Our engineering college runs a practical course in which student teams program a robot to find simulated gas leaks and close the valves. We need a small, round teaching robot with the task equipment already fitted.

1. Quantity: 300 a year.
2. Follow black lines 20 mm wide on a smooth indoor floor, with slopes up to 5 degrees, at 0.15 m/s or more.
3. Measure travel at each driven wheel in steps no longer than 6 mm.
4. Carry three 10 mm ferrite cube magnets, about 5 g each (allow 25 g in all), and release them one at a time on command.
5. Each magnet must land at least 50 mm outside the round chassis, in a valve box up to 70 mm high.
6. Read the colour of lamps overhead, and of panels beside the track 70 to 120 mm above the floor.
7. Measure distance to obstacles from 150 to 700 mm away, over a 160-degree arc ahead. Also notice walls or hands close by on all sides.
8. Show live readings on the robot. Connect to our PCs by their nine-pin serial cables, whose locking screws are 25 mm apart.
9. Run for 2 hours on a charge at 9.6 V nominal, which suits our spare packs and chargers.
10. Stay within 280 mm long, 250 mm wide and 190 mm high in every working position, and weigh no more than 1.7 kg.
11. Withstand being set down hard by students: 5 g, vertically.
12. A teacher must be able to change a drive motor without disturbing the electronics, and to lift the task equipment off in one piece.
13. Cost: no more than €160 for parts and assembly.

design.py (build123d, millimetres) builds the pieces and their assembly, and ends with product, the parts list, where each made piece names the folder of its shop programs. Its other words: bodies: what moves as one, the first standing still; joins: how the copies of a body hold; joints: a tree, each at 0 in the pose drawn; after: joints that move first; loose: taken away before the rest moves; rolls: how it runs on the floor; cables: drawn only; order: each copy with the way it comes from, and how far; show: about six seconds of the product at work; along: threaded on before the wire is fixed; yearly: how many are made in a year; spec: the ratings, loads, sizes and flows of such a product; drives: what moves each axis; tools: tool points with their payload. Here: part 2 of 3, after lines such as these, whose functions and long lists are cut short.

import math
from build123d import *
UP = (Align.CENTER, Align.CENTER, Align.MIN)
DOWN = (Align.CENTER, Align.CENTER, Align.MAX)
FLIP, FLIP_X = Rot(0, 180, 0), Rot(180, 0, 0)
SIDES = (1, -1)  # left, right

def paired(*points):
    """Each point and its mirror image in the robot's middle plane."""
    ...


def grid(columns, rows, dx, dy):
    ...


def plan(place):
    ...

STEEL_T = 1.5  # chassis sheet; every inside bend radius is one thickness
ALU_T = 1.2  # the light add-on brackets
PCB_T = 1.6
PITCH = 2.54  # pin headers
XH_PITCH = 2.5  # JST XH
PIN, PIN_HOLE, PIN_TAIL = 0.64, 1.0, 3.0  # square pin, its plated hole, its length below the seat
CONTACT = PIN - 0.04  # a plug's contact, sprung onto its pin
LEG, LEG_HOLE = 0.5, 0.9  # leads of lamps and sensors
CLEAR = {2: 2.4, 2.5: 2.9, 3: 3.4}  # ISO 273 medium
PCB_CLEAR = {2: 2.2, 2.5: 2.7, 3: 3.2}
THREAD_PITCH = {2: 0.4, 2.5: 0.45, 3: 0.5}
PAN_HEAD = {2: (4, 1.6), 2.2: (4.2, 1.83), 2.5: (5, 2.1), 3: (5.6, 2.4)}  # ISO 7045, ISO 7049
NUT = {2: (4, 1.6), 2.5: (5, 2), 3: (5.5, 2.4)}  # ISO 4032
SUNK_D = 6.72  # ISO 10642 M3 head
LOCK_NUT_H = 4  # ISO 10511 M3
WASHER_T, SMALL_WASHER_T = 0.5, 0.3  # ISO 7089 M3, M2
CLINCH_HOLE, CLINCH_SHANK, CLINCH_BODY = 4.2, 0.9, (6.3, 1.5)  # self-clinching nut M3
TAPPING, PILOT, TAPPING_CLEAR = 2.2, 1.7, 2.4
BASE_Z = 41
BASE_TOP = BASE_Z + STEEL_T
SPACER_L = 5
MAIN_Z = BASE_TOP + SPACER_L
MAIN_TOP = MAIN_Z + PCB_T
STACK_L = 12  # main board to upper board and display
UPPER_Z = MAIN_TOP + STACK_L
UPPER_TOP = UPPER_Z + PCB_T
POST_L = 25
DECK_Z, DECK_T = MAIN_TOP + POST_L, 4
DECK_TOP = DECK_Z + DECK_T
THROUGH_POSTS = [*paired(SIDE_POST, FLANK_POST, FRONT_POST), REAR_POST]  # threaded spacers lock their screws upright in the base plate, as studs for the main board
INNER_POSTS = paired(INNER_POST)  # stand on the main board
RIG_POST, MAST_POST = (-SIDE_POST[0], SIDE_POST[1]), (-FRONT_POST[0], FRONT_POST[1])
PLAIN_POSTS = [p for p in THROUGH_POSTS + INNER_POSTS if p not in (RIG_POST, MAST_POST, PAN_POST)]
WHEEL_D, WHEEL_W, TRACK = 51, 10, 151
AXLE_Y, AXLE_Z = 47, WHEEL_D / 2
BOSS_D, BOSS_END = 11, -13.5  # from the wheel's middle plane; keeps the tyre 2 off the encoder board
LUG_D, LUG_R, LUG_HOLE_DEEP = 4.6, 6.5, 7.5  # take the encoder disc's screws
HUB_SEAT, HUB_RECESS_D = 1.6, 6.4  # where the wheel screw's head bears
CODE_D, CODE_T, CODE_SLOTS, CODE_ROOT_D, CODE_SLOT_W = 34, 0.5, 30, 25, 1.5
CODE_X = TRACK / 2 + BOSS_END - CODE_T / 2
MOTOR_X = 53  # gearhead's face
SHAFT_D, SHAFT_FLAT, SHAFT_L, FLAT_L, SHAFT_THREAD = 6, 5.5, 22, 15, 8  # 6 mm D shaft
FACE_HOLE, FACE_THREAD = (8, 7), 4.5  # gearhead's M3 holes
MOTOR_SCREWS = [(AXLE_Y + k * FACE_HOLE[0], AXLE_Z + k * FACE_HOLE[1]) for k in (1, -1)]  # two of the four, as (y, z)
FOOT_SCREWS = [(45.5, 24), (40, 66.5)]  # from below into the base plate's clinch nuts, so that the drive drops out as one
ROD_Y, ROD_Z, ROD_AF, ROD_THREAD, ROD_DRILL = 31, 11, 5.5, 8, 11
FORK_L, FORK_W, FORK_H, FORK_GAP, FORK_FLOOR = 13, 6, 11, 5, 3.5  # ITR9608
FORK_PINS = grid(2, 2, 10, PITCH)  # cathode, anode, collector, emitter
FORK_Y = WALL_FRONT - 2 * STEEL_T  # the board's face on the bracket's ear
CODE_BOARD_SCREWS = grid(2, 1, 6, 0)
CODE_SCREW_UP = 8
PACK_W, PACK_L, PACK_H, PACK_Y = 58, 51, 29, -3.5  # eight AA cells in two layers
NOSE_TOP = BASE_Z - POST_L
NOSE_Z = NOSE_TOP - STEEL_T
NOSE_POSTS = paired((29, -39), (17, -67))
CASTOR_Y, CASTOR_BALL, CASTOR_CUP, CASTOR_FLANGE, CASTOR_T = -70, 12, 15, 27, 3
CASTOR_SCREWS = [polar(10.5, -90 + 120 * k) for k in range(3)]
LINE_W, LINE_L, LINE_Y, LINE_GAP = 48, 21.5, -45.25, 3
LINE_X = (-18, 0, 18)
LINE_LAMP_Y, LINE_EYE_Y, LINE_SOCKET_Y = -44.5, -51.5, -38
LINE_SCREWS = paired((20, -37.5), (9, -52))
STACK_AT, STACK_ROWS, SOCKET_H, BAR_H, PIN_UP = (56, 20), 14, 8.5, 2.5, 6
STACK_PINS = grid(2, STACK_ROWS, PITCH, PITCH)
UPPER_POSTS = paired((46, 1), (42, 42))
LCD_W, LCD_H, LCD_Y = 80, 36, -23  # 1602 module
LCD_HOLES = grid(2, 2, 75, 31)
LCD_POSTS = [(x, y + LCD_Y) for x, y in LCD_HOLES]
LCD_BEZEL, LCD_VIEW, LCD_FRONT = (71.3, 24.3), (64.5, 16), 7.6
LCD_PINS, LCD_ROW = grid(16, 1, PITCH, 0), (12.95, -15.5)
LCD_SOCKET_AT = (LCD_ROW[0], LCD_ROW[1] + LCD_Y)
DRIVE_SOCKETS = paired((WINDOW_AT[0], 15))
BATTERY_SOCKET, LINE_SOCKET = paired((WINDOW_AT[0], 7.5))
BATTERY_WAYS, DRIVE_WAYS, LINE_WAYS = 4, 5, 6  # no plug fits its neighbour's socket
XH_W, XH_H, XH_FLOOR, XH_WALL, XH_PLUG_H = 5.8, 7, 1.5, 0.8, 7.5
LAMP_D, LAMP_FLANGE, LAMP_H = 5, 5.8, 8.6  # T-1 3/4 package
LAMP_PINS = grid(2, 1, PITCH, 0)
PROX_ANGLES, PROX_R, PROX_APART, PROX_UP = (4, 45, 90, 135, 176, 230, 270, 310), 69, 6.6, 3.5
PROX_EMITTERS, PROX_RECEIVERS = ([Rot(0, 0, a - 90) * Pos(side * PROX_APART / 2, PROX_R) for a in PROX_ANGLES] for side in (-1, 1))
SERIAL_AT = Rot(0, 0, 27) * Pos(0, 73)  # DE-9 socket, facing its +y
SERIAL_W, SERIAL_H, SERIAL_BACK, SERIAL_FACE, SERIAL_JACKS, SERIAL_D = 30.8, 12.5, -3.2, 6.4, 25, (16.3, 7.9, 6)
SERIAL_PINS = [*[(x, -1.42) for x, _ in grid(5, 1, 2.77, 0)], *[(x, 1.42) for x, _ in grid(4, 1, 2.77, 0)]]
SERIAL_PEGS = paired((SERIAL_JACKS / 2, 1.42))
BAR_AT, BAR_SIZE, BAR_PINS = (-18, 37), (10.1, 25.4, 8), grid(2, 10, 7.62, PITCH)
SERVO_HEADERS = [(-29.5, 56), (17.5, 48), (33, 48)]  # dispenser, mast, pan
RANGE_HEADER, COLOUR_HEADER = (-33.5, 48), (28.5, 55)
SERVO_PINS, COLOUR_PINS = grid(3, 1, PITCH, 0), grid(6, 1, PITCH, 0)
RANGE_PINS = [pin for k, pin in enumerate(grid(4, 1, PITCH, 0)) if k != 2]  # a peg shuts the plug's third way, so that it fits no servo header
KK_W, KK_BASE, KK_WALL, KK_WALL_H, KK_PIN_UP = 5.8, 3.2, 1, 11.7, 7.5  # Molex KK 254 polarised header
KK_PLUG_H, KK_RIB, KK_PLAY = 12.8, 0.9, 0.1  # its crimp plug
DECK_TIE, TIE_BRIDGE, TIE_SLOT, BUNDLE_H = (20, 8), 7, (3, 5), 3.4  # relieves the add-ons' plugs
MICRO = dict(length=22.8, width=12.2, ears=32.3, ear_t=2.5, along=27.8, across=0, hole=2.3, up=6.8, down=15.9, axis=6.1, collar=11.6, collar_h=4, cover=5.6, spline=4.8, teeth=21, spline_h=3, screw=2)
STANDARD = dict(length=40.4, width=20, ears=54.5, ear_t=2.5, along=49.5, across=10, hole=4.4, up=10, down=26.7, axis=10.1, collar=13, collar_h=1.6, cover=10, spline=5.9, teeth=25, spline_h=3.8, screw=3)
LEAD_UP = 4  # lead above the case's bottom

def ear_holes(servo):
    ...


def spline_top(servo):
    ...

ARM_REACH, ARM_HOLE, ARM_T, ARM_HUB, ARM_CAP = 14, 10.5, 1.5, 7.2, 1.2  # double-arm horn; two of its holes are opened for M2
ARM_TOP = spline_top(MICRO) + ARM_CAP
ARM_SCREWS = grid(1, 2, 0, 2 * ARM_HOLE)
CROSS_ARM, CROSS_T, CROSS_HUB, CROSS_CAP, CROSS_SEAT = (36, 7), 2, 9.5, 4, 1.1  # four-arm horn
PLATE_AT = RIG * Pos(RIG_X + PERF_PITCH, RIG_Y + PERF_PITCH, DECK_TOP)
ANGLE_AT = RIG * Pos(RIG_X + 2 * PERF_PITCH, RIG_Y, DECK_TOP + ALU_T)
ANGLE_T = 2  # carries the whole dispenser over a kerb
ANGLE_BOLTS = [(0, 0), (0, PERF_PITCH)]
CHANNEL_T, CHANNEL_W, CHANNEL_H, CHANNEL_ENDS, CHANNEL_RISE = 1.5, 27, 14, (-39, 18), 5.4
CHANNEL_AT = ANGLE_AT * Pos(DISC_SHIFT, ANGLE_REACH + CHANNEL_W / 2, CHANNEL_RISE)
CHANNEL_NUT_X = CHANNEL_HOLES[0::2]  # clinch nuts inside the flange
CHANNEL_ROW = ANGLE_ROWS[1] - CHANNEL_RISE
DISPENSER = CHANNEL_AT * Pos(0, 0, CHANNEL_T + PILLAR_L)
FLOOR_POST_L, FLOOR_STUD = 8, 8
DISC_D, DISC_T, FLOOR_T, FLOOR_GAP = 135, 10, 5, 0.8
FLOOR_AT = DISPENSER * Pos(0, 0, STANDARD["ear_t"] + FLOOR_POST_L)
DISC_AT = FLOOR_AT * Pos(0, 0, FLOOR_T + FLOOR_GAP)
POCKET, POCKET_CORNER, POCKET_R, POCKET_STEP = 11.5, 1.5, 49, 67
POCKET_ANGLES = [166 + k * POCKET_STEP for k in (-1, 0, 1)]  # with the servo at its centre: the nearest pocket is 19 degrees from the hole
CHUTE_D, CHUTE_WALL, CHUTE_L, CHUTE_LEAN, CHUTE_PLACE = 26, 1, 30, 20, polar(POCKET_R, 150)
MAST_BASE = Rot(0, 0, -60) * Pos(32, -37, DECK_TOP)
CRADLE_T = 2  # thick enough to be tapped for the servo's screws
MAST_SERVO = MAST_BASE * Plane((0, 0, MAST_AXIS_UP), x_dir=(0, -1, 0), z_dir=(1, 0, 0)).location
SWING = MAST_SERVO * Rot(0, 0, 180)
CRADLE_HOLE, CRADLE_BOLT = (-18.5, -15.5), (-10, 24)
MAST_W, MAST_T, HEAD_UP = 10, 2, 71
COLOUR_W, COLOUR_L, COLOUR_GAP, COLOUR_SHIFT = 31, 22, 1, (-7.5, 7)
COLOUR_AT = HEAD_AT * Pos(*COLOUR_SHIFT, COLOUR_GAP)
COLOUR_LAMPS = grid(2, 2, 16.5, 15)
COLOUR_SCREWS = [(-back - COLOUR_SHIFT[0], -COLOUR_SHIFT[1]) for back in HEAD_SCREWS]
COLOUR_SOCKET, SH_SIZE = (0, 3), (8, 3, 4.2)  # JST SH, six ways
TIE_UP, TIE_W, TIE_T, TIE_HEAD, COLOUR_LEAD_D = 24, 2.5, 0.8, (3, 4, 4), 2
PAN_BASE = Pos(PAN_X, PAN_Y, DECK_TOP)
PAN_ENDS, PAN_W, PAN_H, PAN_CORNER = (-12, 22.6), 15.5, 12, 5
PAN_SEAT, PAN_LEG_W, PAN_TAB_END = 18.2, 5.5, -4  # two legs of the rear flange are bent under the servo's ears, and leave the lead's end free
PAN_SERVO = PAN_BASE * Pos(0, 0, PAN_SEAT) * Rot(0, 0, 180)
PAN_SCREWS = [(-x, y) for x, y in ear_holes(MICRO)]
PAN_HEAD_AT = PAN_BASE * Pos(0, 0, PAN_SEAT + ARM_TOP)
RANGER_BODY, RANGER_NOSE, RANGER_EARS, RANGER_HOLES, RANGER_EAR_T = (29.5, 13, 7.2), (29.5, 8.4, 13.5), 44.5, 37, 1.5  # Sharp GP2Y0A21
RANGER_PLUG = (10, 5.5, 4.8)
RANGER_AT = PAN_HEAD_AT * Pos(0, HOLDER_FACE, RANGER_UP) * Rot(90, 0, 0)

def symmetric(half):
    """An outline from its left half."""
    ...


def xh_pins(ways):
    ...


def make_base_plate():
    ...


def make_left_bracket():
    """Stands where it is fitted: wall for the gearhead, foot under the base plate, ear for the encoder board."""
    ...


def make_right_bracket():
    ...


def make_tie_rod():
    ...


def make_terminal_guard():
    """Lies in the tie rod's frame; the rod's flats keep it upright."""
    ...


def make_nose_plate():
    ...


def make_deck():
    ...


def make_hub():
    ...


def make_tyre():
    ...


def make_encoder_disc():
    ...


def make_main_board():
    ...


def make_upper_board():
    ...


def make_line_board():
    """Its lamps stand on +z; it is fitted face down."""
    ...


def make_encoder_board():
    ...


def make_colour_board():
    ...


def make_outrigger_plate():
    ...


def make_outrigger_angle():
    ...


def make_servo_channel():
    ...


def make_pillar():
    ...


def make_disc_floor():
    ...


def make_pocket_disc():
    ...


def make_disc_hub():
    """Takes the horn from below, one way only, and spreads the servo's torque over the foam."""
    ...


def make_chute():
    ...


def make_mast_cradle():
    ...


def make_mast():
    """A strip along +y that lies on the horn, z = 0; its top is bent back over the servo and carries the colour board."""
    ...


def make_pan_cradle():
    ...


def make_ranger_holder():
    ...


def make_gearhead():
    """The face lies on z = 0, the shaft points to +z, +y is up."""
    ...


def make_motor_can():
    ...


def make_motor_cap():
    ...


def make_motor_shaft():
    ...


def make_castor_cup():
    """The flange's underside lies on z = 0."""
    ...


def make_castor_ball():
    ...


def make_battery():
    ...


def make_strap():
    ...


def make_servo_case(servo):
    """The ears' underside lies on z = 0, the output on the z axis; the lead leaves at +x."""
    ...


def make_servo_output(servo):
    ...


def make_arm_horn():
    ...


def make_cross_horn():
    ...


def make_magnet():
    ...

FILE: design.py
def make_ranger():
    """Its back lies on z = 0 and it looks along +z; +y is up."""
    with BuildPart() as ranger:
        Box(*RANGER_BODY, align=UP)
        Box(*RANGER_NOSE[:2], RANGER_NOSE[2] - 2, align=UP)
        for x, width in ((-10.5, 7.5), (6.1, 16.3)):  # hoods of emitter and detector
            with Locations((x, 0, 0)):
                Box(width, RANGER_NOSE[1] - 1.2, RANGER_NOSE[2], align=UP)
        with Locations((-10.5, 0, RANGER_NOSE[2]), (9.5, 0, RANGER_NOSE[2])):
            Hole(2.8, 0.8)  # lenses
        with BuildSketch():
            SlotOverall(RANGER_EARS, RANGER_EARS - RANGER_HOLES)
            with GridLocations(RANGER_HOLES, 0, 2, 1):
                Circle(PCB_CLEAR[3] / 2, mode=Mode.SUBTRACT)
        extrude(amount=RANGER_EAR_T)
    return ranger.part


def make_ranger_plug():
    """The sensor's JST PH socket, with the lead's plug in it."""
    with BuildPart() as plug:
        with Locations((0, -(RANGER_BODY[1] + RANGER_PLUG[1]) / 2, 1)):
            Box(*RANGER_PLUG, align=UP)
            with Locations((0, -1, RANGER_PLUG[2])):
                Box(3.4, RANGER_PLUG[1], 1.2, mode=Mode.SUBTRACT)  # key
    return plug.part


def make_display_board():
    with BuildPart() as board:
        Box(LCD_W, LCD_H, PCB_T, align=DOWN)
        with Locations(*LCD_HOLES):
            Hole(CLEAR[2.5] / 2)
        with Locations(LCD_ROW), Locations(*LCD_PINS):
            Hole(PIN_HOLE / 2)
    return board.part


def make_display_bezel():
    with BuildPart() as bezel:
        with BuildSketch():
            RectangleRounded(*LCD_BEZEL, 1)
            Rectangle(*LCD_VIEW, mode=Mode.SUBTRACT)
        extrude(amount=LCD_FRONT)
    return bezel.part


def make_display_glass():
    with BuildPart() as glass:
        Box(*LCD_VIEW, LCD_FRONT - 0.5, align=UP)
    return glass.part


def strip_size(pins):
    return [max(p[k] for p in pins) - min(p[k] for p in pins) + PITCH for k in (0, 1)]


def make_pin_header(pins):
    with BuildPart() as header:
        Box(*strip_size(pins), BAR_H, align=UP)
        with Locations((0, 0, -PIN_TAIL)), Locations(*pins):
            Box(PIN, PIN, PIN_TAIL + BAR_H + PIN_UP, align=UP)
    return header.part


def make_pin_socket(pins):
    with BuildPart() as socket:
        Box(*strip_size(pins), SOCKET_H, align=UP)
        with Locations(*pins):
            Box(PIN, PIN, PIN_TAIL, align=DOWN)
        with Locations((0, 0, SOCKET_H)), Locations(*pins):
            Box(0.9, 0.9, PIN_UP + 0.5, align=DOWN, mode=Mode.SUBTRACT)
    return socket.part


def make_kk_header(pins):
    """The wall at +y lets the plug on one way round only."""
    length = strip_size(pins)[0]
    with BuildPart() as header:
        Box(length, KK_W, KK_BASE, align=UP)
        with Locations((0, (KK_W - KK_WALL) / 2)):
            Box(length - PITCH, KK_WALL, KK_WALL_H, align=UP)
        chamfer(header.edges().group_by(Axis.Z)[-1].sort_by(Axis.Y)[0], 0.6)
        with Locations((0, 0, -PIN_TAIL)), Locations(*pins):
            Box(PIN, PIN, PIN_TAIL + KK_BASE + KK_PIN_UP, align=UP)
    return header.part


def make_kk_plug(pins):
    """Its two ribs straddle the header's wall, so that it can't go on one pin off."""
    length = strip_size(pins)[0]
    with BuildPart() as plug:
        with Locations((0, -(KK_WALL + KK_PLAY) / 2)):
            Box(length, KK_W - KK_WALL - KK_PLAY, KK_PLUG_H, align=UP)
        with GridLocations(length - KK_RIB, 0, 2, 1):
            Box(KK_RIB, KK_W, KK_PLUG_H, align=UP)
        with Locations(*pins):
            Box(CONTACT, CONTACT, KK_PIN_UP + 0.5, align=UP, mode=Mode.SUBTRACT)
    return plug.part


def make_xh_socket(ways):
    length = (ways + 1) * XH_PITCH
    with BuildPart() as socket:
        Box(length, XH_W, XH_H, align=UP)
        with Locations((0, 0, XH_FLOOR)):
            Box(length - 2 * XH_WALL, XH_W - 2 * XH_WALL, XH_H, align=UP, mode=Mode.SUBTRACT)
            with Locations((0, XH_W / 2, 1)), GridLocations((ways - 1) * XH_PITCH, 0, 2, 1):
                Box(1.4, 2 * XH_WALL + 0.2, XH_H, align=UP, mode=Mode.SUBTRACT)  # keyways
        with Locations((0, 0, -PIN_TAIL)), Locations(*xh_pins(ways)):
            Box(PIN, PIN, PIN_TAIL + XH_H - 1, align=UP)
    return socket.part


def make_xh_plug(ways):
    with BuildPart() as plug:
        with Locations((0, 0, XH_FLOOR)):
            Box((ways + 1) * XH_PITCH - 2 * XH_WALL, XH_W - 2 * XH_WALL, XH_PLUG_H, align=UP)
            with Locations((0, XH_W / 2 - XH_WALL, 1.2)), GridLocations((ways - 1) * XH_PITCH, 0, 2, 1):
                Box(1, 1.4, XH_PLUG_H - 1.2, align=UP)  # keys
            with Locations(*xh_pins(ways)):
                Box(CONTACT, CONTACT, XH_H - 2, align=UP, mode=Mode.SUBTRACT)
    return plug.part


def d_outline(width, height):
    with BuildSketch() as d:
        Trapezoid(width, height, 80, rotation=180)
        fillet(d.vertices(), 0.3 * height)
    return d.sketch


def make_serial_socket():
    with BuildPart() as socket:
        with Locations((0, (SERIAL_BACK + SERIAL_FACE) / 2)):
            Box(SERIAL_W, SERIAL_FACE - SERIAL_BACK, SERIAL_H, align=UP)
        with Locations((0, SERIAL_FACE - 2.5, 2.5)), GridLocations(SERIAL_W - 6, 0, 2, 1):
            Box(6, SERIAL_W, SERIAL_H, align=(Align.CENTER, Align.MAX, Align.MIN), mode=Mode.SUBTRACT)
        face = Plane((0, SERIAL_FACE, SERIAL_H / 2), x_dir=(-1, 0, 0), z_dir=(0, 1, 0))
        extrude(face * d_outline(SERIAL_D[0] - 0.8, SERIAL_D[1] - 0.8), amount=SERIAL_D[2] + 0.5, dir=face.z_dir)
        with Locations(face.offset(SERIAL_D[2] + 0.5)), Locations(*[(x, -y) for x, y in SERIAL_PINS]):
            Hole(0.6, 5)
        with Locations(*SERIAL_PINS):
            Box(PIN, PIN, PIN_TAIL, align=DOWN)
        with Locations(*SERIAL_PEGS):
            Cylinder(1.5, PIN_TAIL, align=DOWN)
    return socket.part


def make_serial_shell():
    face = Plane((0, SERIAL_FACE, SERIAL_H / 2), x_dir=(-1, 0, 0), z_dir=(0, 1, 0))
    with BuildPart() as shell:
        with BuildSketch(face):
            RectangleRounded(SERIAL_W, SERIAL_H, 1)
        extrude(amount=0.5)
        extrude(face * d_outline(*SERIAL_D[:2]), amount=SERIAL_D[2] + 0.5, dir=face.z_dir)
        extrude(face * d_outline(SERIAL_D[0] - 0.8, SERIAL_D[1] - 0.8), amount=SERIAL_D[2] + 0.5, dir=face.z_dir, mode=Mode.SUBTRACT)
        with BuildSketch(face.offset(0.5)):
            with GridLocations(SERIAL_JACKS, 0, 2, 1):  # jack posts
                RegularPolygon(2.4, 6, major_radius=False)
                Circle(1.4, mode=Mode.SUBTRACT)
        extrude(amount=4.8)
    return shell.part


def make_sh_socket():
    with BuildPart() as socket:
        Box(*SH_SIZE, align=UP)
        with Locations((0, 0, 1)):
            Box(SH_SIZE[0] - 1.4, SH_SIZE[1] - 1, SH_SIZE[2], align=UP, mode=Mode.SUBTRACT)
    return socket.part


def make_sh_plug():
    with BuildPart() as plug:
        with Locations((0, 0, 1)):
            Box(SH_SIZE[0] - 1.36, SH_SIZE[1] - 0.96, SH_SIZE[2] - 1, align=UP)
        with Locations((0, 0, SH_SIZE[2])):
            Box(SH_SIZE[0] + 1, SH_SIZE[1], 1.5, align=UP)
    return plug.part


def lamp_body():
    with BuildPart() as lamp:
        Cylinder(LAMP_D / 2, LAMP_H - LAMP_D / 2, align=UP)
        with Locations((0, 0, LAMP_H - LAMP_D / 2)):
            Sphere(LAMP_D / 2, arc_size1=0, align=UP)
        Cylinder(LAMP_FLANGE / 2, 1, align=UP)
    return lamp.part


def make_lamp():
    with BuildPart() as lamp:
        add(lamp_body())
        with Locations(*LAMP_PINS):
            Box(LEG, LEG, PCB_T + 1, align=DOWN)
    return lamp.part


def make_side_lamp():
    """Its legs are bent so that it looks along +y."""
    with BuildPart() as lamp:
        with Locations(Pos(0, 1.3, PROX_UP) * Rot(-90, 0, 0)):
            add(lamp_body())
        with Locations((0, 0, PROX_UP + LEG / 2)), Locations(*LAMP_PINS):
            Box(LEG, LEG, PROX_UP + PCB_T + 1.2, align=DOWN)
            Box(LEG, 1.5, LEG, align=(Align.CENTER, Align.MIN, Align.MAX))
    return lamp.part


def make_fork():
    with BuildPart() as fork:
        Box(FORK_L, FORK_W, FORK_H, align=UP)
        with Locations((0, 0, FORK_FLOOR)):
            Box(FORK_GAP, FORK_W, FORK_H, align=UP, mode=Mode.SUBTRACT)
        with Locations(*FORK_PINS):
            Box(LEG, LEG, PCB_T + 1, align=DOWN)
    return fork.part


def make_lamp_bar():
    with BuildPart() as bar:
        Box(*BAR_SIZE, align=UP)
        with Locations((0, 0, BAR_SIZE[2])), GridLocations(0, PITCH, 1, 10):
            Box(5, 1.8, 0.2, align=DOWN, mode=Mode.SUBTRACT)
        with Locations(*BAR_PINS):
            Box(LEG, LEG, PCB_T + 1, align=DOWN)
    return bar.part


def cable_tie(inside, head_at):
    with BuildPart() as tie:
        with BuildSketch():
            Polygon(*inside, align=None)
            offset(amount=TIE_T)
            Polygon(*inside, align=None, mode=Mode.SUBTRACT)
        extrude(amount=TIE_W / 2, both=True)
        with Locations((head_at[0] + TIE_HEAD[0] / 2, head_at[1])):
            Box(*TIE_HEAD)
    return tie.part


def make_mast_tie():
    """Round the mast and the colour sensor's lead."""
    return cable_tie(symmetric([(1, -COLOUR_LEAD_D - 0.4), (MAST_W / 2, 0), (MAST_W / 2, MAST_T)]), (MAST_W / 2, 0))


def make_deck_tie():
    """Through the deck and round the leads that cross it."""
    return cable_tie(symmetric([(TIE_BRIDGE / 2, -DECK_T), (TIE_BRIDGE / 2, BUNDLE_H)]), (TIE_BRIDGE / 2, TIE_HEAD[1] / 2 + 0.2))


# ---------------------------------------------------------------- standard fasteners
def make_pan_screw(d, length):
    head_d, head_h = PAN_HEAD[d]
    with BuildPart() as screw:
        Cylinder(head_d / 2, head_h, align=UP)
        fillet(screw.edges().group_by(Axis.Z)[-1], 0.5 * head_h)
        Cylinder(d / 2, length, align=DOWN)
        chamfer(screw.edges().group_by(Axis.Z)[0], 0.8 if d == TAPPING else 0.12 * d)
        with Locations((0, 0, head_h)), PolarLocations(0, 2, angular_range=180):
            Box(0.5 * head_d, 0.2 * d, 0.55 * head_h, align=DOWN, mode=Mode.SUBTRACT)
    return screw.part


def make_button_screw(length):
    with BuildPart() as screw:
        Cylinder(5.7 / 2, 1.65, align=UP)
        fillet(screw.edges().group_by(Axis.Z)[-1], 1.35)
        Cylinder(3 / 2, length, align=DOWN)
        with BuildSketch(Plane.XY.offset(1.65)):
            RegularPolygon(1, 6, major_radius=False)
        extrude(amount=-1.1, mode=Mode.SUBTRACT)
    return screw.part


def make_sunk_screw(length):
    with BuildPart() as screw:
        Cone(3 / 2, SUNK_D / 2, (SUNK_D - 3) / 2, align=DOWN)
        Cylinder(3 / 2, length, align=DOWN)
        with BuildSketch():
            RegularPolygon(1, 6, major_radius=False)
        extrude(amount=-1.3, mode=Mode.SUBTRACT)
    return screw.part


def make_nut(d):
    across, height = NUT[d]
    with BuildPart() as nut:
        with BuildSketch():
            RegularPolygon(across / 2, 6, major_radius=False)
            Circle(d / 2, mode=Mode.SUBTRACT)
        extrude(amount=height)
    return nut.part


def make_lock_nut():
    with BuildPart() as nut:
        add(make_nut(3))
        with Locations((0, 0, NUT[3][1])):
            Cone(2.6, 2.2, LOCK_NUT_H - NUT[3][1], align=UP)
        Hole(3 / 2)
    return nut.part


def make_clinch_nut():
    with BuildPart() as nut:
        Cylinder(CLINCH_BODY[0] / 2, CLINCH_BODY[1], align=UP)
        Cylinder(CLINCH_HOLE / 2, CLINCH_SHANK, align=DOWN)
        Hole(3 / 2)
    return nut.part


def post_depth(length):
    return min(8, length / 2)


def make_post(d, length, stud=0):
    """A hexagon standoff, tapped at both ends, or with a stud below."""
    flats = NUT[d][0]
    with BuildPart() as post:
        Cylinder(0.59 * flats, length, align=UP)
        chamfer(post.edges().filter_by(GeomType.CIRCLE), 0.08 * flats)
        with BuildSketch():
            RegularPolygon(flats / 2, 6, major_radius=False, rotation=30)
        extrude(amount=length, mode=Mode.INTERSECT)
        if stud:
            Cylinder(d / 2, stud, align=DOWN)
        else:
            Cylinder(d / 2, post_depth(length), align=UP, mode=Mode.SUBTRACT)
        with Locations((0, 0, length)):
            Cylinder(d / 2, length - 2 if stud else post_depth(length), align=DOWN, mode=Mode.SUBTRACT)
    return post.part


def make_sleeve(outside, bore, length):
    with BuildPart() as sleeve:
        Cylinder(outside / 2, length, align=UP)
        Hole(bore / 2)
    return sleeve.part


# ---------------------------------------------------------------- places
def across(side, x, y, z):
    """A place whose +z points outward on that side of the robot, with +y up."""
    return Plane((side * x, y, z), x_dir=(0, side, 0), z_dir=(side, 0, 0)).location


MOTORS = [across(side, MOTOR_X, AXLE_Y, AXLE_Z) for side in SIDES]
WHEELS = [across(side, TRACK / 2, AXLE_Y, AXLE_Z) for side in SIDES]
FORKS = [Plane((side * CODE_X, FORK_Y, AXLE_Z), x_dir=(-1, 0, 0), z_dir=(0, 1, 0)).location for side in SIDES]
CASTOR = Pos(0, CASTOR_Y, NOSE_TOP)
LINE_TOP = NOSE_TOP + LINE_GAP + PCB_T
DISPLAY = Pos(0, LCD_Y, UPPER_TOP)
# Each XH socket has its first way on the board's first pad: both drives' plugs are wired alike, and the line lead goes in either end first
FIVE_WAYS = [Pos(*p, MAIN_Z) * turn for p, turn in zip(DRIVE_SOCKETS, (FLIP_X, FLIP))]
LINE_PLUGS = [Pos(*LINE_SOCKET, MAIN_Z) * FLIP_X, Pos(0, LINE_SOCKET_Y, LINE_TOP)]
FOUR_WAY = Pos(*BATTERY_SOCKET, MAIN_Z) * FLIP_X
CHANNEL_NUTS = [CHANNEL_AT * Pos(x, CHANNEL_T - CHANNEL_W / 2, CHANNEL_ROW) * Rot(-90, 0, 0) for x in CHANNEL_NUT_X]
POCKETS = [FLOOR_AT * Rot(0, 0, a) * Pos(POCKET_R, 0, FLOOR_T) for a in POCKET_ANGLES]
PAN_TURN = PAN_SERVO * Rot(0, 0, 90)
ANGLE_SCREWS = [ANGLE_AT * Pos(*p, ANGLE_T) for p in ANGLE_BOLTS]
CRADLE_NUT = MAST_BASE * Pos(*CRADLE_BOLT, CRADLE_T)
UNDER_DECK = [Pos(*plan(place), DECK_Z) * FLIP for place in (*ANGLE_SCREWS, CRADLE_NUT)]
RANGER_SCREWS = [RANGER_AT * Pos(*p) for p in grid(2, 1, RANGER_HOLES, 0)]
COLOUR_PLUG = COLOUR_AT * Pos(*COLOUR_SOCKET) * FLIP

if __name__ == "__main__":
    m3x5, m3x6, m3x8, m3x10, m3x12, m3x14 = (make_pan_screw(3, length) for length in (5, 6, 8, 10, 12, 14))
    m2x4, m2x5, m2x6 = (make_pan_screw(2, length) for length in (4, 5, 6))
    m25x6, m25x8, m25x10 = (make_pan_screw(2.5, length) for length in (6, 8, 10))
    tapping, nut2, lock_nut, clinch_nut, small_washer = make_pan_screw(TAPPING, 6.5), make_nut(2), make_lock_nut(), make_clinch_nut(), make_sleeve(5, 2.2, SMALL_WASHER_T)
    nut3, nut25, post25, upper_post, display_post = make_nut(3), make_nut(2.5), make_post(3, POST_L), make_post(3, STACK_L), make_post(2.5, STACK_L)
    floor_post, pillar, sunk = make_post(3, FLOOR_POST_L, FLOOR_STUD), make_pillar(), make_sunk_screw(10)
    spacer, washer, line_spacer, colour_spacer = make_post(3, SPACER_L), make_sleeve(7, 3.2, WASHER_T), make_post(2.5, LINE_GAP), make_sleeve(4, 2.2, COLOUR_GAP)
    gearhead, can, cap, shaft = make_gearhead(), make_motor_can(), make_motor_cap(), make_motor_shaft()
    hub, tyre, code_disc, code_board, fork = make_hub(), make_tyre(), make_encoder_disc(), make_encoder_board(), make_fork()
    lamp, side_lamp, magnet = make_lamp(), make_side_lamp(), make_magnet()
    stack_socket, stack_header, servo_header, servo_plug = make_pin_socket(STACK_PINS), make_pin_header(STACK_PINS), make_kk_header(SERVO_PINS), make_kk_plug(SERVO_PINS)
    xh_socket, xh_plug, line_socket, line_plug = make_xh_socket(DRIVE_WAYS), make_xh_plug(DRIVE_WAYS), make_xh_socket(LINE_WAYS), make_xh_plug(LINE_WAYS)
    micro_case, micro_output, arm_horn = make_servo_case(MICRO), make_servo_output(MICRO), make_arm_horn()
    assembly = Compound(children=[
        Pos(0, 0, BASE_Z) * make_base_plate(),  # Base plate-1
        Pos(0, 0, 0) * make_left_bracket(),  # Left bracket-1
        Pos(0, 0, 0) * make_right_bracket(),  # Right bracket-1
        *[Pos(*p, BASE_TOP) * clinch_nut for p in paired(*FOOT_SCREWS)],  # Bracket nut
        *[Pos(*p, BASE_Z - STEEL_T) * FLIP * m3x5 for p in paired(*FOOT_SCREWS)],  # Bracket screw
        across(1, 0, ROD_Y, ROD_Z) * make_tie_rod(),  # Tie rod-1
        across(1, 0, ROD_Y, ROD_Z) * make_terminal_guard(),  # Terminal guard-1
        *[across(side, MOTOR_X + STEEL_T, ROD_Y, ROD_Z) * m3x8 for side in SIDES],  # Rod screw
        *[place * gearhead for place in MOTORS],  # Gearhead
        *[place * can for place in MOTORS],  # Motor can
        *[place * cap for place in MOTORS],  # Motor cap
        *[place * shaft for place in MOTORS],  # Motor shaft
        *[across(side, MOTOR_X + STEEL_T, *p) * m3x5 for side in SIDES for p in MOTOR_SCREWS],  # Motor screw
        *[place * hub for place in WHEELS],  # Hub
        *[place * tyre for place in WHEELS],  # Tyre
        *[place * Pos(0, 0, HUB_SEAT) * m3x8 for place in WHEELS],  # Wheel screw
        *[place * Pos(0, 0, BOSS_END - CODE_T) * code_disc for place in WHEELS],  # Encoder disc
        *[place * Pos(x, 0, BOSS_END - CODE_T) * FLIP * tapping for place in WHEELS for x in (LUG_R, -LUG_R)],  # Disc screw
        *[place * Pos(0, 0, -PCB_T) * code_board for place in FORKS],  # Encoder board
        *[place * fork for place in FORKS],  # Optical fork
        *[place * Pos(x, CODE_SCREW_UP, -PCB_T) * FLIP * m2x4 for place in FORKS for x, _ in CODE_BOARD_SCREWS],  # Encoder screw
        Pos(0, PACK_Y, BASE_Z) * make_battery(),  # Battery-1
        Pos(0, PACK_Y, BASE_Z) * make_strap(),  # Battery strap-1
        Pos(0, 0, NOSE_Z) * make_nose_plate(),  # Nose plate-1
        *[Pos(*p, NOSE_TOP) * post25 for p in NOSE_POSTS],  # Nose post
        *[Pos(*p, NOSE_Z) * FLIP * m3x6 for p in NOSE_POSTS],  # Nose screw
        *[Pos(*p, BASE_TOP) * m3x6 for p in NOSE_POSTS],  # Hanger screw
        CASTOR * make_castor_cup(),  # Castor cup-1
        Pos(0, CASTOR_Y, CASTOR_BALL / 2) * make_castor_ball(),  # Castor ball-1
        *[CASTOR * Pos(*p, -STEEL_T) * FLIP * m25x8 for p in CASTOR_SCREWS],  # Castor screw
        *[CASTOR * Pos(*p, CASTOR_T) * nut25 for p in CASTOR_SCREWS],  # Castor nut
        Pos(0, 0, LINE_TOP) * FLIP * make_line_board(),  # Line board-1
        *[Pos(x, LINE_LAMP_Y, LINE_TOP - PCB_T) * FLIP * lamp for x in LINE_X],  # Line lamp
        *[Pos(x, LINE_EYE_Y, LINE_TOP - PCB_T) * FLIP * lamp for x in LINE_X],  # Line phototransistor
        *[Pos(*p, NOSE_TOP) * line_spacer for p in LINE_SCREWS],  # Line spacer
        *[Pos(*p, NOSE_Z) * FLIP * m25x10 for p in LINE_SCREWS],  # Line screw
        *[Pos(*p, LINE_TOP) * nut25 for p in LINE_SCREWS],  # Line nut
        *[Pos(*p, BASE_TOP) * spacer for p in THROUGH_POSTS],  # Board spacer
        Pos(0, 0, MAIN_Z) * make_main_board(),  # Main board-1
        *[Pos(*p, MAIN_TOP) * post25 for p in THROUGH_POSTS],  # Deck post
        *[Pos(*p, BASE_Z) * FLIP * m3x14 for p in THROUGH_POSTS],  # Base screw
        *[Pos(*p, MAIN_TOP) * post25 for p in INNER_POSTS],  # Inner post
        *[Pos(*p, MAIN_TOP) * upper_post for p in UPPER_POSTS],  # Upper post
        *[Pos(*p, MAIN_Z) * FLIP * m3x6 for p in INNER_POSTS + UPPER_POSTS],  # Post screw
        *[Pos(0, 0, MAIN_TOP) * place * side_lamp for place in PROX_EMITTERS],  # Proximity emitter
        *[Pos(0, 0, MAIN_TOP) * place * side_lamp for place in PROX_RECEIVERS],  # Proximity receiver
        *[place * xh_socket for place in FIVE_WAYS],  # Five-way socket
        *[place * xh_plug for place in FIVE_WAYS],  # Five-way plug
        *[place * line_socket for place in LINE_PLUGS],  # Line socket
        *[place * line_plug for place in LINE_PLUGS],  # Line plug
        Pos(0, 0, MAIN_TOP) * SERIAL_AT * make_serial_socket(),  # Serial socket-1
        Pos(0, 0, MAIN_TOP) * SERIAL_AT * make_serial_shell(),  # Serial socket shell-1
        FOUR_WAY * make_xh_socket(BATTERY_WAYS),  # Battery socket-1
        FOUR_WAY * make_xh_plug(BATTERY_WAYS),  # Battery plug-1
        *[Pos(*p, MAIN_TOP) * stack_socket for p in paired(STACK_AT)],  # Stack socket
        *[Pos(*p, UPPER_Z) * FLIP * stack_header for p in paired(STACK_AT)],  # Stack header
        Pos(0, 0, UPPER_Z) * make_upper_board(),  # Upper board-1
        *[Pos(*p, UPPER_TOP) * m3x6 for p in UPPER_POSTS],  # Upper screw
        Pos(*BAR_AT, UPPER_TOP) * make_lamp_bar(),  # Lamp bar-1
        *[Pos(*p, UPPER_TOP) * servo_header for p in SERVO_HEADERS],  # Three-way header
        *[Pos(*p, UPPER_TOP + KK_BASE) * servo_plug for p in SERVO_HEADERS],  # Three-way plug
        Pos(*RANGE_HEADER, UPPER_TOP) * make_kk_header(RANGE_PINS),  # Four-way header-1
        Pos(*RANGE_HEADER, UPPER_TOP + KK_BASE) * make_kk_plug(RANGE_PINS),  # Four-way plug-1
        Pos(*COLOUR_HEADER, UPPER_TOP) * make_kk_header(COLOUR_PINS),  # Six-way header-1
        Pos(*COLOUR_HEADER, UPPER_TOP + KK_BASE) * make_kk_plug(COLOUR_PINS),  # Six-way plug-1
        Pos(*LCD_SOCKET_AT, MAIN_TOP) * make_pin_socket(LCD_PINS),  # Display socket-1
        Pos(*LCD_SOCKET_AT, UPPER_Z) * FLIP * make_pin_header(LCD_PINS),  # Display header-1
        DISPLAY * make_display_board(),  # Display board-1
        DISPLAY * make_display_bezel(),  # Display bezel-1
        DISPLAY * make_display_glass(),  # Display glass-1
        *[Pos(*p, MAIN_TOP) * display_post for p in LCD_POSTS],  # Display post
        *[Pos(*p, MAIN_Z) * FLIP * m25x6 for p in LCD_POSTS],  # Display post screw
        *[Pos(*p, UPPER_TOP) * m25x6 for p in LCD_POSTS],  # Display screw
        Pos(0, 0, DECK_Z) * make_deck(),  # Deck-1
        *[Pos(*p, DECK_TOP) * washer for p in PLAIN_POSTS],  # Deck washer
        *[Pos(*p, DECK_TOP + WASHER_T) * m3x10 for p in PLAIN_POSTS],  # Deck screw
        Pos(*MAST_POST, DECK_TOP + CRADLE_T) * m3x10,  # Cradle post screw-1
        Pos(*RIG_POST, DECK_TOP + ALU_T) * make_button_screw(10),  # Outrigger post screw-1
        Pos(*DECK_TIE, DECK_TOP) * Rot(90, 0, 0) * make_deck_tie(),  # Deck tie-1
        *[place * washer for place in UNDER_DECK],  # Add-on washer
        PLATE_AT * make_outrigger_plate(),  # Outrigger plate-1
        ANGLE_AT * make_outrigger_angle(),  # Outrigger angle-1
        *[place * m3x12 for place in ANGLE_SCREWS],  # Outrigger screw
        *[place * Pos(0, 0, WASHER_T) * lock_nut for place in UNDER_DECK[:2]],  # Outrigger nut
        CHANNEL_AT * make_servo_channel(),  # Servo channel-1
        *[place * clinch_nut for place in CHANNEL_NUTS],  # Channel nut
        *[place * Pos(0, 0, -CHANNEL_T - ANGLE_T) * FLIP * m3x5 for place in CHANNEL_NUTS],  # Channel screw
        *[CHANNEL_AT * Pos(*p, CHANNEL_T) * pillar for p in ear_holes(STANDARD)],  # Pillar
        *[CHANNEL_AT * Pos(*p) * FLIP * m3x6 for p in ear_holes(STANDARD)],  # Pillar screw
        DISPENSER * make_servo_case(STANDARD),  # Dispenser servo-1
        DISPENSER * make_servo_output(STANDARD),  # Dispenser servo output-1
        *[DISPENSER * Pos(*p, STANDARD["ear_t"]) * floor_post for p in ear_holes(STANDARD)],  # Floor post
        FLOOR_AT * make_disc_floor(),  # Disc floor-1
        *[FLOOR_AT * Pos(*p, FLOOR_T) * sunk for p in ear_holes(STANDARD)],  # Floor screw
        FLOOR_AT * Pos(*CHUTE_PLACE) * Rot(0, 0, -90) * Rot(0, CHUTE_LEAN, 0) * make_chute(),  # Chute-1
        DISPENSER * make_cross_horn(),  # Cross horn-1
        DISPENSER * Pos(0, 0, spline_top(STANDARD) + CROSS_SEAT) * m3x6,  # Cross horn screw-1
        DISC_AT * make_disc_hub(),  # Disc hub-1
        DISC_AT * make_pocket_disc(),  # Pocket disc-1
        *[place * magnet for place in POCKETS],  # Magnet
        MAST_BASE * make_mast_cradle(),  # Mast cradle-1
        UNDER_DECK[2] * Pos(0, 0, WASHER_T) * m3x12,  # Cradle screw-1
        CRADLE_NUT * lock_nut,  # Cradle nut-1
        *[place * micro_case for place in (MAST_SERVO, PAN_SERVO)],  # Micro servo
        *[place * micro_output for place in (SWING, PAN_TURN)],  # Micro servo output
        *[place * arm_horn for place in (SWING, PAN_TURN)],  # Arm horn
        *[place * Pos(0, 0, ARM_TOP) * m2x5 for place in (SWING, PAN_TURN)],  # Arm horn screw
        *[MAST_SERVO * Pos(*p, MICRO["ear_t"]) * m2x5 for p in ear_holes(MICRO)],  # Mast servo screw
        SWING * Pos(0, 0, ARM_TOP) * make_mast(),  # Mast-1
        *[SWING * Pos(*p, ARM_TOP - ARM_T) * FLIP * m2x4 for p in ARM_SCREWS],  # Mast screw
        SWING * Pos(0, TIE_UP, ARM_TOP) * Rot(90, 0, 0) * make_mast_tie(),  # Mast tie-1
        *[COLOUR_AT * Pos(*p, -COLOUR_GAP) * colour_spacer for p in COLOUR_SCREWS],  # Colour spacer
        COLOUR_AT * make_colour_board(),  # Colour board-1
        *[COLOUR_AT * Pos(*p, PCB_T) * m2x5 for p in COLOUR_SCREWS],  # Colour screw
        *[COLOUR_AT * Pos(*p, PCB_T) * Rot(0, 0, 90) * lamp for p in COLOUR_LAMPS],  # Colour lamp
        COLOUR_PLUG * make_sh_socket(),  # Colour socket-1
        COLOUR_PLUG * make_sh_plug(),  # Colour plug-1
        PAN_BASE * make_pan_cradle(),  # Pan cradle-1
        *[PAN_BASE * Pos(*p, -DECK_T) * FLIP * small_washer for p in PAN_SCREWS],  # Pan cradle washer
        *[PAN_BASE * Pos(*p, -DECK_T - SMALL_WASHER_T) * FLIP * m2x6 for p in PAN_SCREWS],  # Pan cradle screw
        *[PAN_SERVO * Pos(*p, MICRO["ear_t"]) * tapping for p in ear_holes(MICRO)],  # Pan servo screw
        PAN_HEAD_AT * make_ranger_holder(),  # Ranger holder-1
        *[PAN_TURN * Pos(*p, ARM_TOP + ALU_T) * m2x5 for p in ARM_SCREWS],  # Holder screw
        *[PAN_TURN * Pos(*p, ARM_TOP - ARM_T) * FLIP * nut2 for p in ARM_SCREWS],  # Holder nut
        RANGER_AT * make_ranger(),  # Range sensor-1
        RANGER_AT * make_ranger_plug(),  # Range sensor plug-1
        *[place * Pos(0, 0, RANGER_EAR_T) * m3x6 for place in RANGER_SCREWS],  # Ranger screw
        *[place * Pos(0, 0, -ALU_T) * FLIP * nut3 for place in RANGER_SCREWS],  # Ranger nut
    ])


# ---------------------------------------------------------------- the product
def copies(name, count, first=1):
    return [f"{name}-{k}" for k in range(first, first + count)]


def xyz(place, *offset_by):
    return [round(v, 3) for v in (place * Pos(*offset_by) if offset_by else place).position]


def way(place, *direction):
    return [round(v, 6) for v in (place * Pos(*direction)).position - place.position]


def made(folder, material, finish, **more):
    return {"folder": folder, "material": material, "finish": finish, **more}


def unit(name, material, finish, grams, **more):
    return {"bought": name, "material": material, "finish": finish, "grams": grams, **more}


def thread(d, start, end, male=False):
    return {"male": male, "d": d, "pitch": THREAD_PITCH[d], "from": list(start), "to": list(end)}

def post(d, length, grams):
    depth = post_depth(length)
    return unit(f"hexagon standoff M{d} x {length}, female-female, {NUT[d][0]} across flats, brass", "brass", "nickel", grams,
                threads=[thread(d, (0, 0, 0), (0, 0, depth)), thread(d, (0, 0, length), (0, 0, length - depth))])


def output_thread(servo):
    return [thread(servo["screw"], (0, 0, spline_top(servo)), (0, 0, spline_top(servo) - 6))]


GEARMOTOR = "gear motor 32 mm, 12 V, 120 rpm, 0.25 N m, 1.1 A stall, 6 mm D shaft"
BIG_SERVO = "hobby servo standard 40 g, plastic gears, 0.4 N m, 4.8 to 6 V, 1 A stall"
SMALL_SERVO = "hobby servo micro 9 g, plastic gears, 0.15 N m, 4.8 to 6 V, 0.7 A stall"
BALL_CASTOR = "ball castor 12, flange 27 with 3 screws, steel ball, 8 kg"
LCD = "character LCD module 1602, 16 x 2, 80 x 36, 5 V"
SERIAL = "D-sub socket DE-9, right angle, for a board, with jack posts"
RANGER = "infrared range sensor GP2Y0A21, 100 to 800 mm, 5 V 30 mA"
STEEL, ALU = "steel DC01", "aluminium 5052-H32"
STANDARD_PARTS = {
    "ISO7045 M3x5": ["Bracket screw", "Motor screw", "Channel screw"], "ISO7045 M3x8": ["Rod screw", "Wheel screw"], "ISO7045 M3x12": ["Outrigger screw", "Cradle screw"], "ISO7045 M3x14": ["Base screw"],
    "ISO7045 M3x6": ["Nose screw", "Hanger screw", "Post screw", "Upper screw", "Pillar screw", "Cross horn screw", "Ranger screw"],
    "ISO7045 M3x10": ["Deck screw", "Cradle post screw"],
    "ISO7045 M2.5x6": ["Display post screw", "Display screw"], "ISO7045 M2.5x8": ["Castor screw"], "ISO7045 M2.5x10": ["Line screw"],
    "ISO7045 M2x4": ["Encoder screw", "Mast screw"], "ISO7045 M2x5": ["Arm horn screw", "Colour screw", "Holder screw", "Mast servo screw"],
    "ISO7045 M2x6": ["Pan cradle screw"], "TAPPING 2.2x6.5": ["Disc screw", "Pan servo screw"],
    "ISO10511 M3": ["Outrigger nut", "Cradle nut"], "ISO4032 M3": ["Ranger nut"], "ISO4032 M2.5": ["Castor nut", "Line nut"], "ISO4032 M2": ["Holder nut"],
    "NYLON M3": ["Deck washer"], "ISO7089 M3": ["Add-on washer"], "ISO7089 M2": ["Pan cradle washer"], "CLINCH M3": ["Bracket nut", "Channel nut"],
}
PIECES = {
    "Base plate": made("base_plate", STEEL, "black paint"),
    "Left bracket": made("left_bracket", STEEL, "black paint"),
    "Right bracket": made("right_bracket", STEEL, "black paint"),
    "Nose plate": made("nose_plate", STEEL, "black paint"),
    "Tie rod": made("tie_rod", "brass C360", "nickel"),
    "Terminal guard": made("terminal_guard", "FR4", "green"),
    "Hub": made("hub", "PA6", "#d2b414 plastic"),
    "Tyre": made("tyre", "rubber NR", "black rubber"),
    "Encoder disc": made("encoder_disc", "stainless spring steel 301", "stainless steel"),
    "Main board": made("main_board", "FR4", "green"),
    "Upper board": made("upper_board", "FR4", "green"),
    "Line board": made("line_board", "FR4", "green"),
    "Encoder board": made("encoder_board", "FR4", "green"),
    "Colour board": made("colour_board", "FR4", "black"),
    "Deck": made("deck", "acrylic", "clear"),
    "Outrigger plate": made("outrigger_plate", ALU, "aluminium"),
    "Outrigger angle": made("outrigger_angle", ALU, "aluminium"),
    "Servo channel": made("servo_channel", ALU, "aluminium"),
    "Pillar": made("pillar", "aluminium 6061-T6", "black anodised"),
    "Disc floor": made("disc_floor", "ABS", "#242424 plastic"),
    "Pocket disc": made("pocket_disc", "foam", "white foam"),
    "Disc hub": made("disc_hub", "PA12", "white plastic"),
    "Chute": made("chute", "acrylic", "clear"),
    "Mast cradle": made("mast_cradle", ALU, "aluminium"),
    "Mast": made("mast", ALU, "aluminium"),
    "Pan cradle": made("pan_cradle", ALU, "aluminium"),
    "Ranger holder": made("ranger_holder", ALU, "aluminium"),
    "Gearhead": unit(GEARMOTOR, "steel", "grey paint", 55, threads=[thread(3, (x, y, 0), (x, y, -FACE_THREAD)) for x, y in grid(2, 2, 2 * FACE_HOLE[0], 2 * FACE_HOLE[1])]),
    "Motor can": unit(GEARMOTOR, "steel", "zinc steel", 48),
    "Motor cap": unit(GEARMOTOR, "PA6", "black plastic", 4),
    "Motor shaft": unit(GEARMOTOR, "steel", "steel", 6, threads=[thread(3, (0, 0, SHAFT_L), (0, 0, SHAFT_L - SHAFT_THREAD))]),
    "Optical fork": unit("slotted optical switch ITR9608, 5 V", "PC", "black plastic", 0.6),
    "Battery": unit("NiMH battery pack, 8 AA cells, 9.6 V 2100 mAh, with PTC fuse and leads", "steel", "black plastic", 240),
    "Battery strap": unit("hook-and-loop strap 25 x 200", "fabric", "black fabric", 3),
    "Castor cup": unit(BALL_CASTOR, "steel", "zinc steel", 20),
    "Castor ball": unit(BALL_CASTOR, "bearing steel", "chrome", 7),
    "Nose post": post(3, POST_L, 4.8), "Deck post": post(3, POST_L, 4.8), "Inner post": post(3, POST_L, 4.8),
    "Upper post": post(3, STACK_L, 2.1), "Display post": post(2.5, STACK_L, 1.8), "Board spacer": post(3, SPACER_L, 0.8), "Line spacer": post(2.5, LINE_GAP, 0.4),
    "Floor post": unit("male-female hexagon standoff M3 x 8 + 8, 5.5 across flats, brass", "brass", "nickel", 1.9,
                       threads=[thread(3, (0, 0, 0), (0, 0, -FLOOR_STUD), True), thread(3, (0, 0, FLOOR_POST_L), (0, 0, 2))]),
    "Colour spacer": unit("round spacer M2 x 1, bore 2.2, outside 4, nylon", "nylon", "black plastic", 0.01),
    "Line lamp": unit("red LED 5 mm, 2 V 20 mA", "epoxy", "clear", 0.3),
    "Line phototransistor": unit("phototransistor 5 mm, 5 V", "epoxy", "clear", 0.3),
    "Colour lamp": unit("white LED 5 mm, 3 V 20 mA", "epoxy", "white plastic", 0.3),
    "Proximity emitter": unit("infrared LED 5 mm, 1.3 V 20 mA", "epoxy", "#8a97a0 plastic", 0.3),
    "Proximity receiver": unit("infrared phototransistor 5 mm, 5 V", "epoxy", "black plastic", 0.3),
    "Lamp bar": unit("LED bar, 10 segments, 2 V 10 mA", "epoxy", "#d8d4d0 plastic", 2.6),
    "Five-way socket": unit("JST XH board socket, 5 ways, 3 A", "nylon", "white plastic", 0.5),
    "Five-way plug": unit("JST XH plug, 5 ways, 3 A", "nylon", "white plastic", 0.4),
    "Line socket": unit("JST XH board socket, 6 ways, 3 A", "nylon", "white plastic", 0.6),
    "Line plug": unit("JST XH plug, 6 ways, 3 A", "nylon", "white plastic", 0.5),
    "Battery socket": unit("JST XH board socket, 4 ways, 3 A a contact", "nylon", "white plastic", 0.4),
    "Battery plug": unit("JST XH plug, 4 ways, 3 A a contact", "nylon", "white plastic", 0.3),
    "Serial socket": unit(SERIAL, "PBT", "black plastic", 4),
    "Serial socket shell": unit(SERIAL, "steel", "nickel", 4),
    "Colour socket": unit("JST SH board socket, 6 ways, 1 A", "nylon", "black plastic", 0.1),
    "Colour plug": unit("JST SH plug, 6 ways, 1 A", "nylon", "black plastic", 0.1),
    "Stack socket": unit("pin header, female 2x14, 2.54 mm pitch, 8.5 mm high", "PBT", "black plastic", 1.9),
    "Stack header": unit("pin header, male 2x14, 2.54 mm pitch", "PBT", "black plastic", 1.6),
    "Display socket": unit("pin header, female 1x16, 2.54 mm pitch, 8.5 mm high", "PBT", "black plastic", 1.1),
    "Display header": unit("pin header, male 1x16, 2.54 mm pitch", "PBT", "black plastic", 0.9),
    "Three-way header": unit("Molex KK 254 polarised board header, 3 ways, 4 A", "nylon", "white plastic", 0.5),
    "Three-way plug": unit("Molex KK 254 crimp plug with polarising ribs, 3 ways, 4 A", "nylon", "black plastic", 0.5),
    "Four-way header": unit("Molex KK 254 polarised board header, 4 ways, third pin drawn, 4 A", "nylon", "white plastic", 0.6),
    "Four-way plug": unit("Molex KK 254 crimp plug with polarising ribs, 4 ways, keying peg in the third, 4 A", "nylon", "black plastic", 0.6),
    "Six-way header": unit("Molex KK 254 polarised board header, 6 ways, 4 A", "nylon", "white plastic", 1),
    "Six-way plug": unit("Molex KK 254 crimp plug with polarising ribs, 6 ways, 4 A", "nylon", "white plastic", 1),
    "Display board": unit(LCD, "glass-filled epoxy board", "green", 9.7),
    "Display bezel": unit(LCD, "mild steel", "#3a3a3a paint", 8),
    "Display glass": unit(LCD, "glass and acrylic light guide", "#f0ee50 plastic", 15.2),
    "Dispenser servo": unit(BIG_SERVO, "PA6-GF30", "black plastic", 38.8),
    "Dispenser servo output": unit(BIG_SERVO, "POM", "white plastic", 1.2, threads=output_thread(STANDARD)),
    "Micro servo": unit(SMALL_SERVO, "PC", "#1e2a9a plastic", 8.4),
    "Micro servo output": unit(SMALL_SERVO, "POM", "white plastic", 0.6, threads=output_thread(MICRO)),
    "Cross horn": unit("four-arm servo horn 36, 25-tooth spline 5.9, one arm cropped", "PA6", "white plastic", 1.1),
    "Arm horn": unit("double-arm servo horn 28, 21-tooth spline 4.8", "PA6", "white plastic", 0.4),
    "Range sensor": unit(RANGER, "ABS", "black plastic", 3.6),
    "Range sensor plug": unit(RANGER, "nylon", "white plastic", 0.4),
    "Magnet": unit("ferrite magnet cube 10, grade Y30", "ferrite", "#6a6a6a paint", 4.9, prop=True),
    "Mast tie": unit("miniature nylon tie, strap 2.5, drawn round a flat bar", "nylon", "light grey plastic", 0.1),
    "Deck tie": unit("miniature nylon tie, strap 2.5, drawn through two slots", "nylon", "light grey plastic", 0.1),
    "Floor screw": {"bought": "ISO10642 M3x10", "material": "stainless steel A2", "finish": "stainless steel"},  # doesn't draw the magnets
    "Outrigger post screw": {"bought": "ISO7380 M3x10", "finish": "zinc steel"},  # an angled key reaches it under the disc
    **{name: {"bought": size} for size, names in STANDARD_PARTS.items() for name in names},
}
TOP, BOTTOM, FRONT = [0, 0, 1], [0, 0, -1], [0, -1, 0]
WHEEL_NAMES = ("left wheel", "right wheel")
MAST_OUT, CHANNEL_IN = way(MAST_BASE, 1, 0, 0), way(CHANNEL_AT, 0, -1, 0)


def put(names, source=None, travel=30):
    step = {"put": [names] if isinstance(names, str) else names}
    return {**step, "from": source, "travel": travel} if source else step


def group(name, *steps):
    return {"group": name, "steps": list(steps)}


def back(direction):
    return [-v for v in direction]


def gear_motor(k):
    return [f"Gearhead-{k}", f"Motor can-{k}", f"Motor cap-{k}", f"Motor shaft-{k}"]


def wheel(k):
    return [f"Motor shaft-{k}", f"Hub-{k}", f"Tyre-{k}", f"Wheel screw-{k}", f"Encoder disc-{k}", *copies("Disc screw", 2, 2 * k - 1)]


def servo_arm(k):
    return [f"Micro servo output-{k}", f"Arm horn-{k}", f"Arm horn screw-{k}"]


def drive_steps(k, bracket, side):
    return [group(f"drive {k}", put(bracket), put(gear_motor(k), [-side, 0, 0]), put(copies("Motor screw", 2, 2 * k - 1), [side, 0, 0])),
            group(f"wheel {k}", put(f"Hub-{k}"), put(f"Tyre-{k}", [side, 0, 0]), put(f"Encoder disc-{k}", [-side, 0, 0]), put(copies("Disc screw", 2, 2 * k - 1), [-side, 0, 0])),
            group(f"encoder {k}", put(f"Encoder board-{k}"), put(f"Optical fork-{k}", back(FRONT)))]


def wheel_steps(k, side):
    return [put(f"@wheel {k}", [side, 0, 0]), put(f"Wheel screw-{k}", [side, 0, 0]), put(f"@encoder {k}", FRONT, 15), put(copies("Encoder screw", 2, 2 * k - 1), FRONT, 10)]


def stud_steps(screw, spacer, count):
    """One screw after the other goes up through its plate and is locked there by its threaded spacer."""
    return [step for k in range(1, count + 1) for step in (put(f"{screw}-{k}", BOTTOM), put(f"{spacer}-{k}", TOP))]


SOLDERED = {
    "Main board-1": [*copies("Proximity emitter", 8), *copies("Proximity receiver", 8), *copies("Five-way socket", 2), "Line socket-1", "Battery socket-1", *copies("Stack socket", 2),
                     "Display socket-1", "Serial socket-1"],
    "Upper board-1": [*copies("Stack header", 2), "Lamp bar-1", *copies("Three-way header", 3), "Four-way header-1", "Six-way header-1"],
    "Line board-1": [*copies("Line lamp", 3), *copies("Line phototransistor", 3), "Line socket-2"],
    "Colour board-1": [*copies("Colour lamp", 4), "Colour socket-1"],
    "Encoder board-1": ["Optical fork-1"], "Encoder board-2": ["Optical fork-2"], "Display board-1": ["Display header-1"],
}
PLUGGED = [*zip(copies("Five-way plug", 2), copies("Five-way socket", 2)), *zip(copies("Line plug", 2), copies("Line socket", 2)), *zip(copies("Three-way plug", 3), copies("Three-way header", 3)),
           ("Battery plug-1", "Battery socket-1"), ("Four-way plug-1", "Four-way header-1"), ("Six-way plug-1", "Six-way header-1"), ("Colour plug-1", "Colour socket-1")]
ORDER = [
    put("Base plate-1"), put(copies("Bracket nut", 4), TOP, 10), *stud_steps("Base screw", "Board spacer", len(THROUGH_POSTS)),
    put(copies("Nose post", 4), BOTTOM), put(copies("Hanger screw", 4), TOP),
    put("Battery-1", BOTTOM), {"put": ["Battery strap-1"], "in_place": "threaded"},
    group("main board", put("Main board-1"), put([*copies("Proximity emitter", 8), *copies("Proximity receiver", 8), *copies("Stack socket", 2), "Display socket-1"], TOP),
          put(["Serial socket-1", "Serial socket shell-1"], TOP), put([*copies("Five-way socket", 2), "Line socket-1", "Battery socket-1"], BOTTOM),
          put([*copies("Inner post", 2), *copies("Upper post", 4), *copies("Display post", 4)], TOP), put([*copies("Post screw", 6), *copies("Display post screw", 4)], BOTTOM)),
    put("@main board", TOP), put(copies("Deck post", len(THROUGH_POSTS)), TOP),
    *drive_steps(1, "Left bracket-1", 1), *drive_steps(2, "Right bracket-1", -1),
    group("drive", put("Tie rod-1"), put("Terminal guard-1", [1, 0, 0], 60), put("@drive 1", [1, 0, 0]), put("@drive 2", [-1, 0, 0]), put("Rod screw-1", [1, 0, 0]), put("Rod screw-2", [-1, 0, 0]),
          *wheel_steps(1, 1), *wheel_steps(2, -1)),
    put("@drive", BOTTOM, 60), put(copies("Bracket screw", 4), BOTTOM),
    group("line board", put("Line board-1"), put([*copies("Line lamp", 3), *copies("Line phototransistor", 3)], BOTTOM), put("Line socket-2", TOP), put("Line plug-2", TOP)),
    group("nose", put("Nose plate-1"), put(["Castor cup-1", "Castor ball-1"], TOP), put(copies("Castor screw", 3), BOTTOM), put(copies("Castor nut", 3), TOP),
          *stud_steps("Line screw", "Line spacer", len(LINE_SCREWS)), put("@line board", TOP), put(copies("Line nut", 4), TOP)),
    put("@nose", BOTTOM), put(copies("Nose screw", 4), BOTTOM),
    put([*copies("Five-way plug", 2), "Line plug-1", "Battery plug-1"], BOTTOM, 15),
    group("upper board", put("Upper board-1"), put(copies("Stack header", 2), BOTTOM), put(["Lamp bar-1", *copies("Three-way header", 3), "Four-way header-1", "Six-way header-1"], TOP)),
    put("@upper board", TOP), put(copies("Upper screw", 4), TOP),
    group("display", put(["Display board-1", "Display bezel-1", "Display glass-1"]), put("Display header-1", BOTTOM)),
    put("@display", TOP), put(copies("Display screw", 4), TOP),
    group("colour board", put("Colour board-1"), put(copies("Colour lamp", 4), TOP), put("Colour socket-1", BOTTOM), put("Colour plug-1", BOTTOM)),
    group("mast", put("Mast-1"), put("Arm horn-1", back(MAST_OUT)), put(copies("Mast screw", 2), back(MAST_OUT)),
          put(copies("Colour spacer", 2), TOP), put("@colour board", TOP), put(copies("Colour screw", 2), TOP), {"put": ["Mast tie-1"], "in_place": "tied"}),
    group("mast unit", put("Mast cradle-1"), put(["Micro servo-1", "Micro servo output-1"], MAST_OUT), put(copies("Mast servo screw", 2), MAST_OUT),
          put("@mast", MAST_OUT), put("Arm horn screw-1", MAST_OUT)),
    group("ranger", put("Ranger holder-1"), put("Arm horn-2", BOTTOM), put(copies("Holder screw", 2), TOP), put(copies("Holder nut", 2), BOTTOM),
          put(["Range sensor-1", "Range sensor plug-1"], FRONT), put(copies("Ranger screw", 2), FRONT), put(copies("Ranger nut", 2), back(FRONT), 10)),
    group("deck", put("Deck-1"), put("Outrigger plate-1", TOP), put("Outrigger angle-1", TOP), put(copies("Outrigger screw", 2), TOP),
          put(copies("Add-on washer", 3), BOTTOM), put(copies("Outrigger nut", 2), BOTTOM),
          put("@mast unit", TOP), put("Cradle screw-1", BOTTOM), put("Cradle nut-1", TOP),
          put("Pan cradle-1", TOP), put(copies("Pan cradle washer", 2), BOTTOM), put(copies("Pan cradle screw", 2), BOTTOM),
          {"put": ["Micro servo-2", "Micro servo output-2"], "path": [[0, 0, PAN_H + MICRO["down"] - PAN_SEAT + 0.2], [0, -30, 0]]},  # from the front, its lead under the tab
          put(copies("Pan servo screw", 2), TOP), put("@ranger", TOP), put("Arm horn screw-2", TOP),
          {"put": ["Deck tie-1"], "in_place": "tied"}),
    put("@deck", TOP), put(copies("Deck washer", len(PLAIN_POSTS)), TOP), put([*copies("Deck screw", len(PLAIN_POSTS)), "Cradle post screw-1", "Outrigger post screw-1"], TOP),
    put([*copies("Three-way plug", 3), "Four-way plug-1", "Six-way plug-1"], TOP),
    group("channel", put("Servo channel-1"), put(copies("Channel nut", 2), back(CHANNEL_IN), 10), put(copies("Pillar", 4), TOP), put(copies("Pillar screw", 4), BOTTOM),
          put(["Dispenser servo-1", "Dispenser servo output-1"], TOP), put(copies("Floor post", 4), TOP)),
    put("@channel", back(CHANNEL_IN)), put(copies("Channel screw", 2), CHANNEL_IN, 10),
    group("floor", put("Disc floor-1"), put("Chute-1", BOTTOM)), put("@floor", TOP), put(copies("Floor screw", 4), TOP),
    put("Cross horn-1", TOP), put("Cross horn screw-1", TOP),
    group("disc", put("Pocket disc-1"), put("Disc hub-1", BOTTOM)), put("@disc", TOP), put(copies("Magnet", 3), TOP),
]
WIRE_D, CORE_D, FINE_D = 1.2, 1, 0.7  # AWG 24 wires, AWG 26 cores of the servo leads, AWG 30 cores of the colour lead
ROBOT = Location()


def via(point, heading, place=ROBOT, body="chassis"):
    return [body, xyz(place, *point), way(place, *heading)]


def cable(d, colour, *through):
    return {"d": d, "finish": f"{colour} plastic", "through": list(through)}


def into_plug(x, y):
    """Up into a plug under the main board."""
    return via((x, y, MAIN_Z - XH_FLOOR - XH_PLUG_H), TOP)


def into_header(header, pin, heading=(0, 1, 0), arch=5):
    """In an arch down into a plug on the upper board."""
    x, y, top = header[0] + pin[0], header[1] + pin[1], UPPER_TOP + KK_BASE + KK_PLUG_H
    return [via((x - arch * heading[0], y - arch * heading[1], top + arch), heading), via((x, y, top), BOTTOM)]


def along_deck(x, y, heading=(0, 1, 0)):
    return via((x, y, DECK_TOP + CORE_D), heading)


def through_tie(x, up):
    return [via((DECK_TIE[0] + x, DECK_TIE[1] + y, DECK_TOP + up), (0, 1, 0)) for y in (-TIE_W, TIE_W)]


def lead_out(servo, place, aside, up=0):
    return via((servo["axis"], aside, LEAD_UP - servo["down"] + up), (1, 0, 0), place)
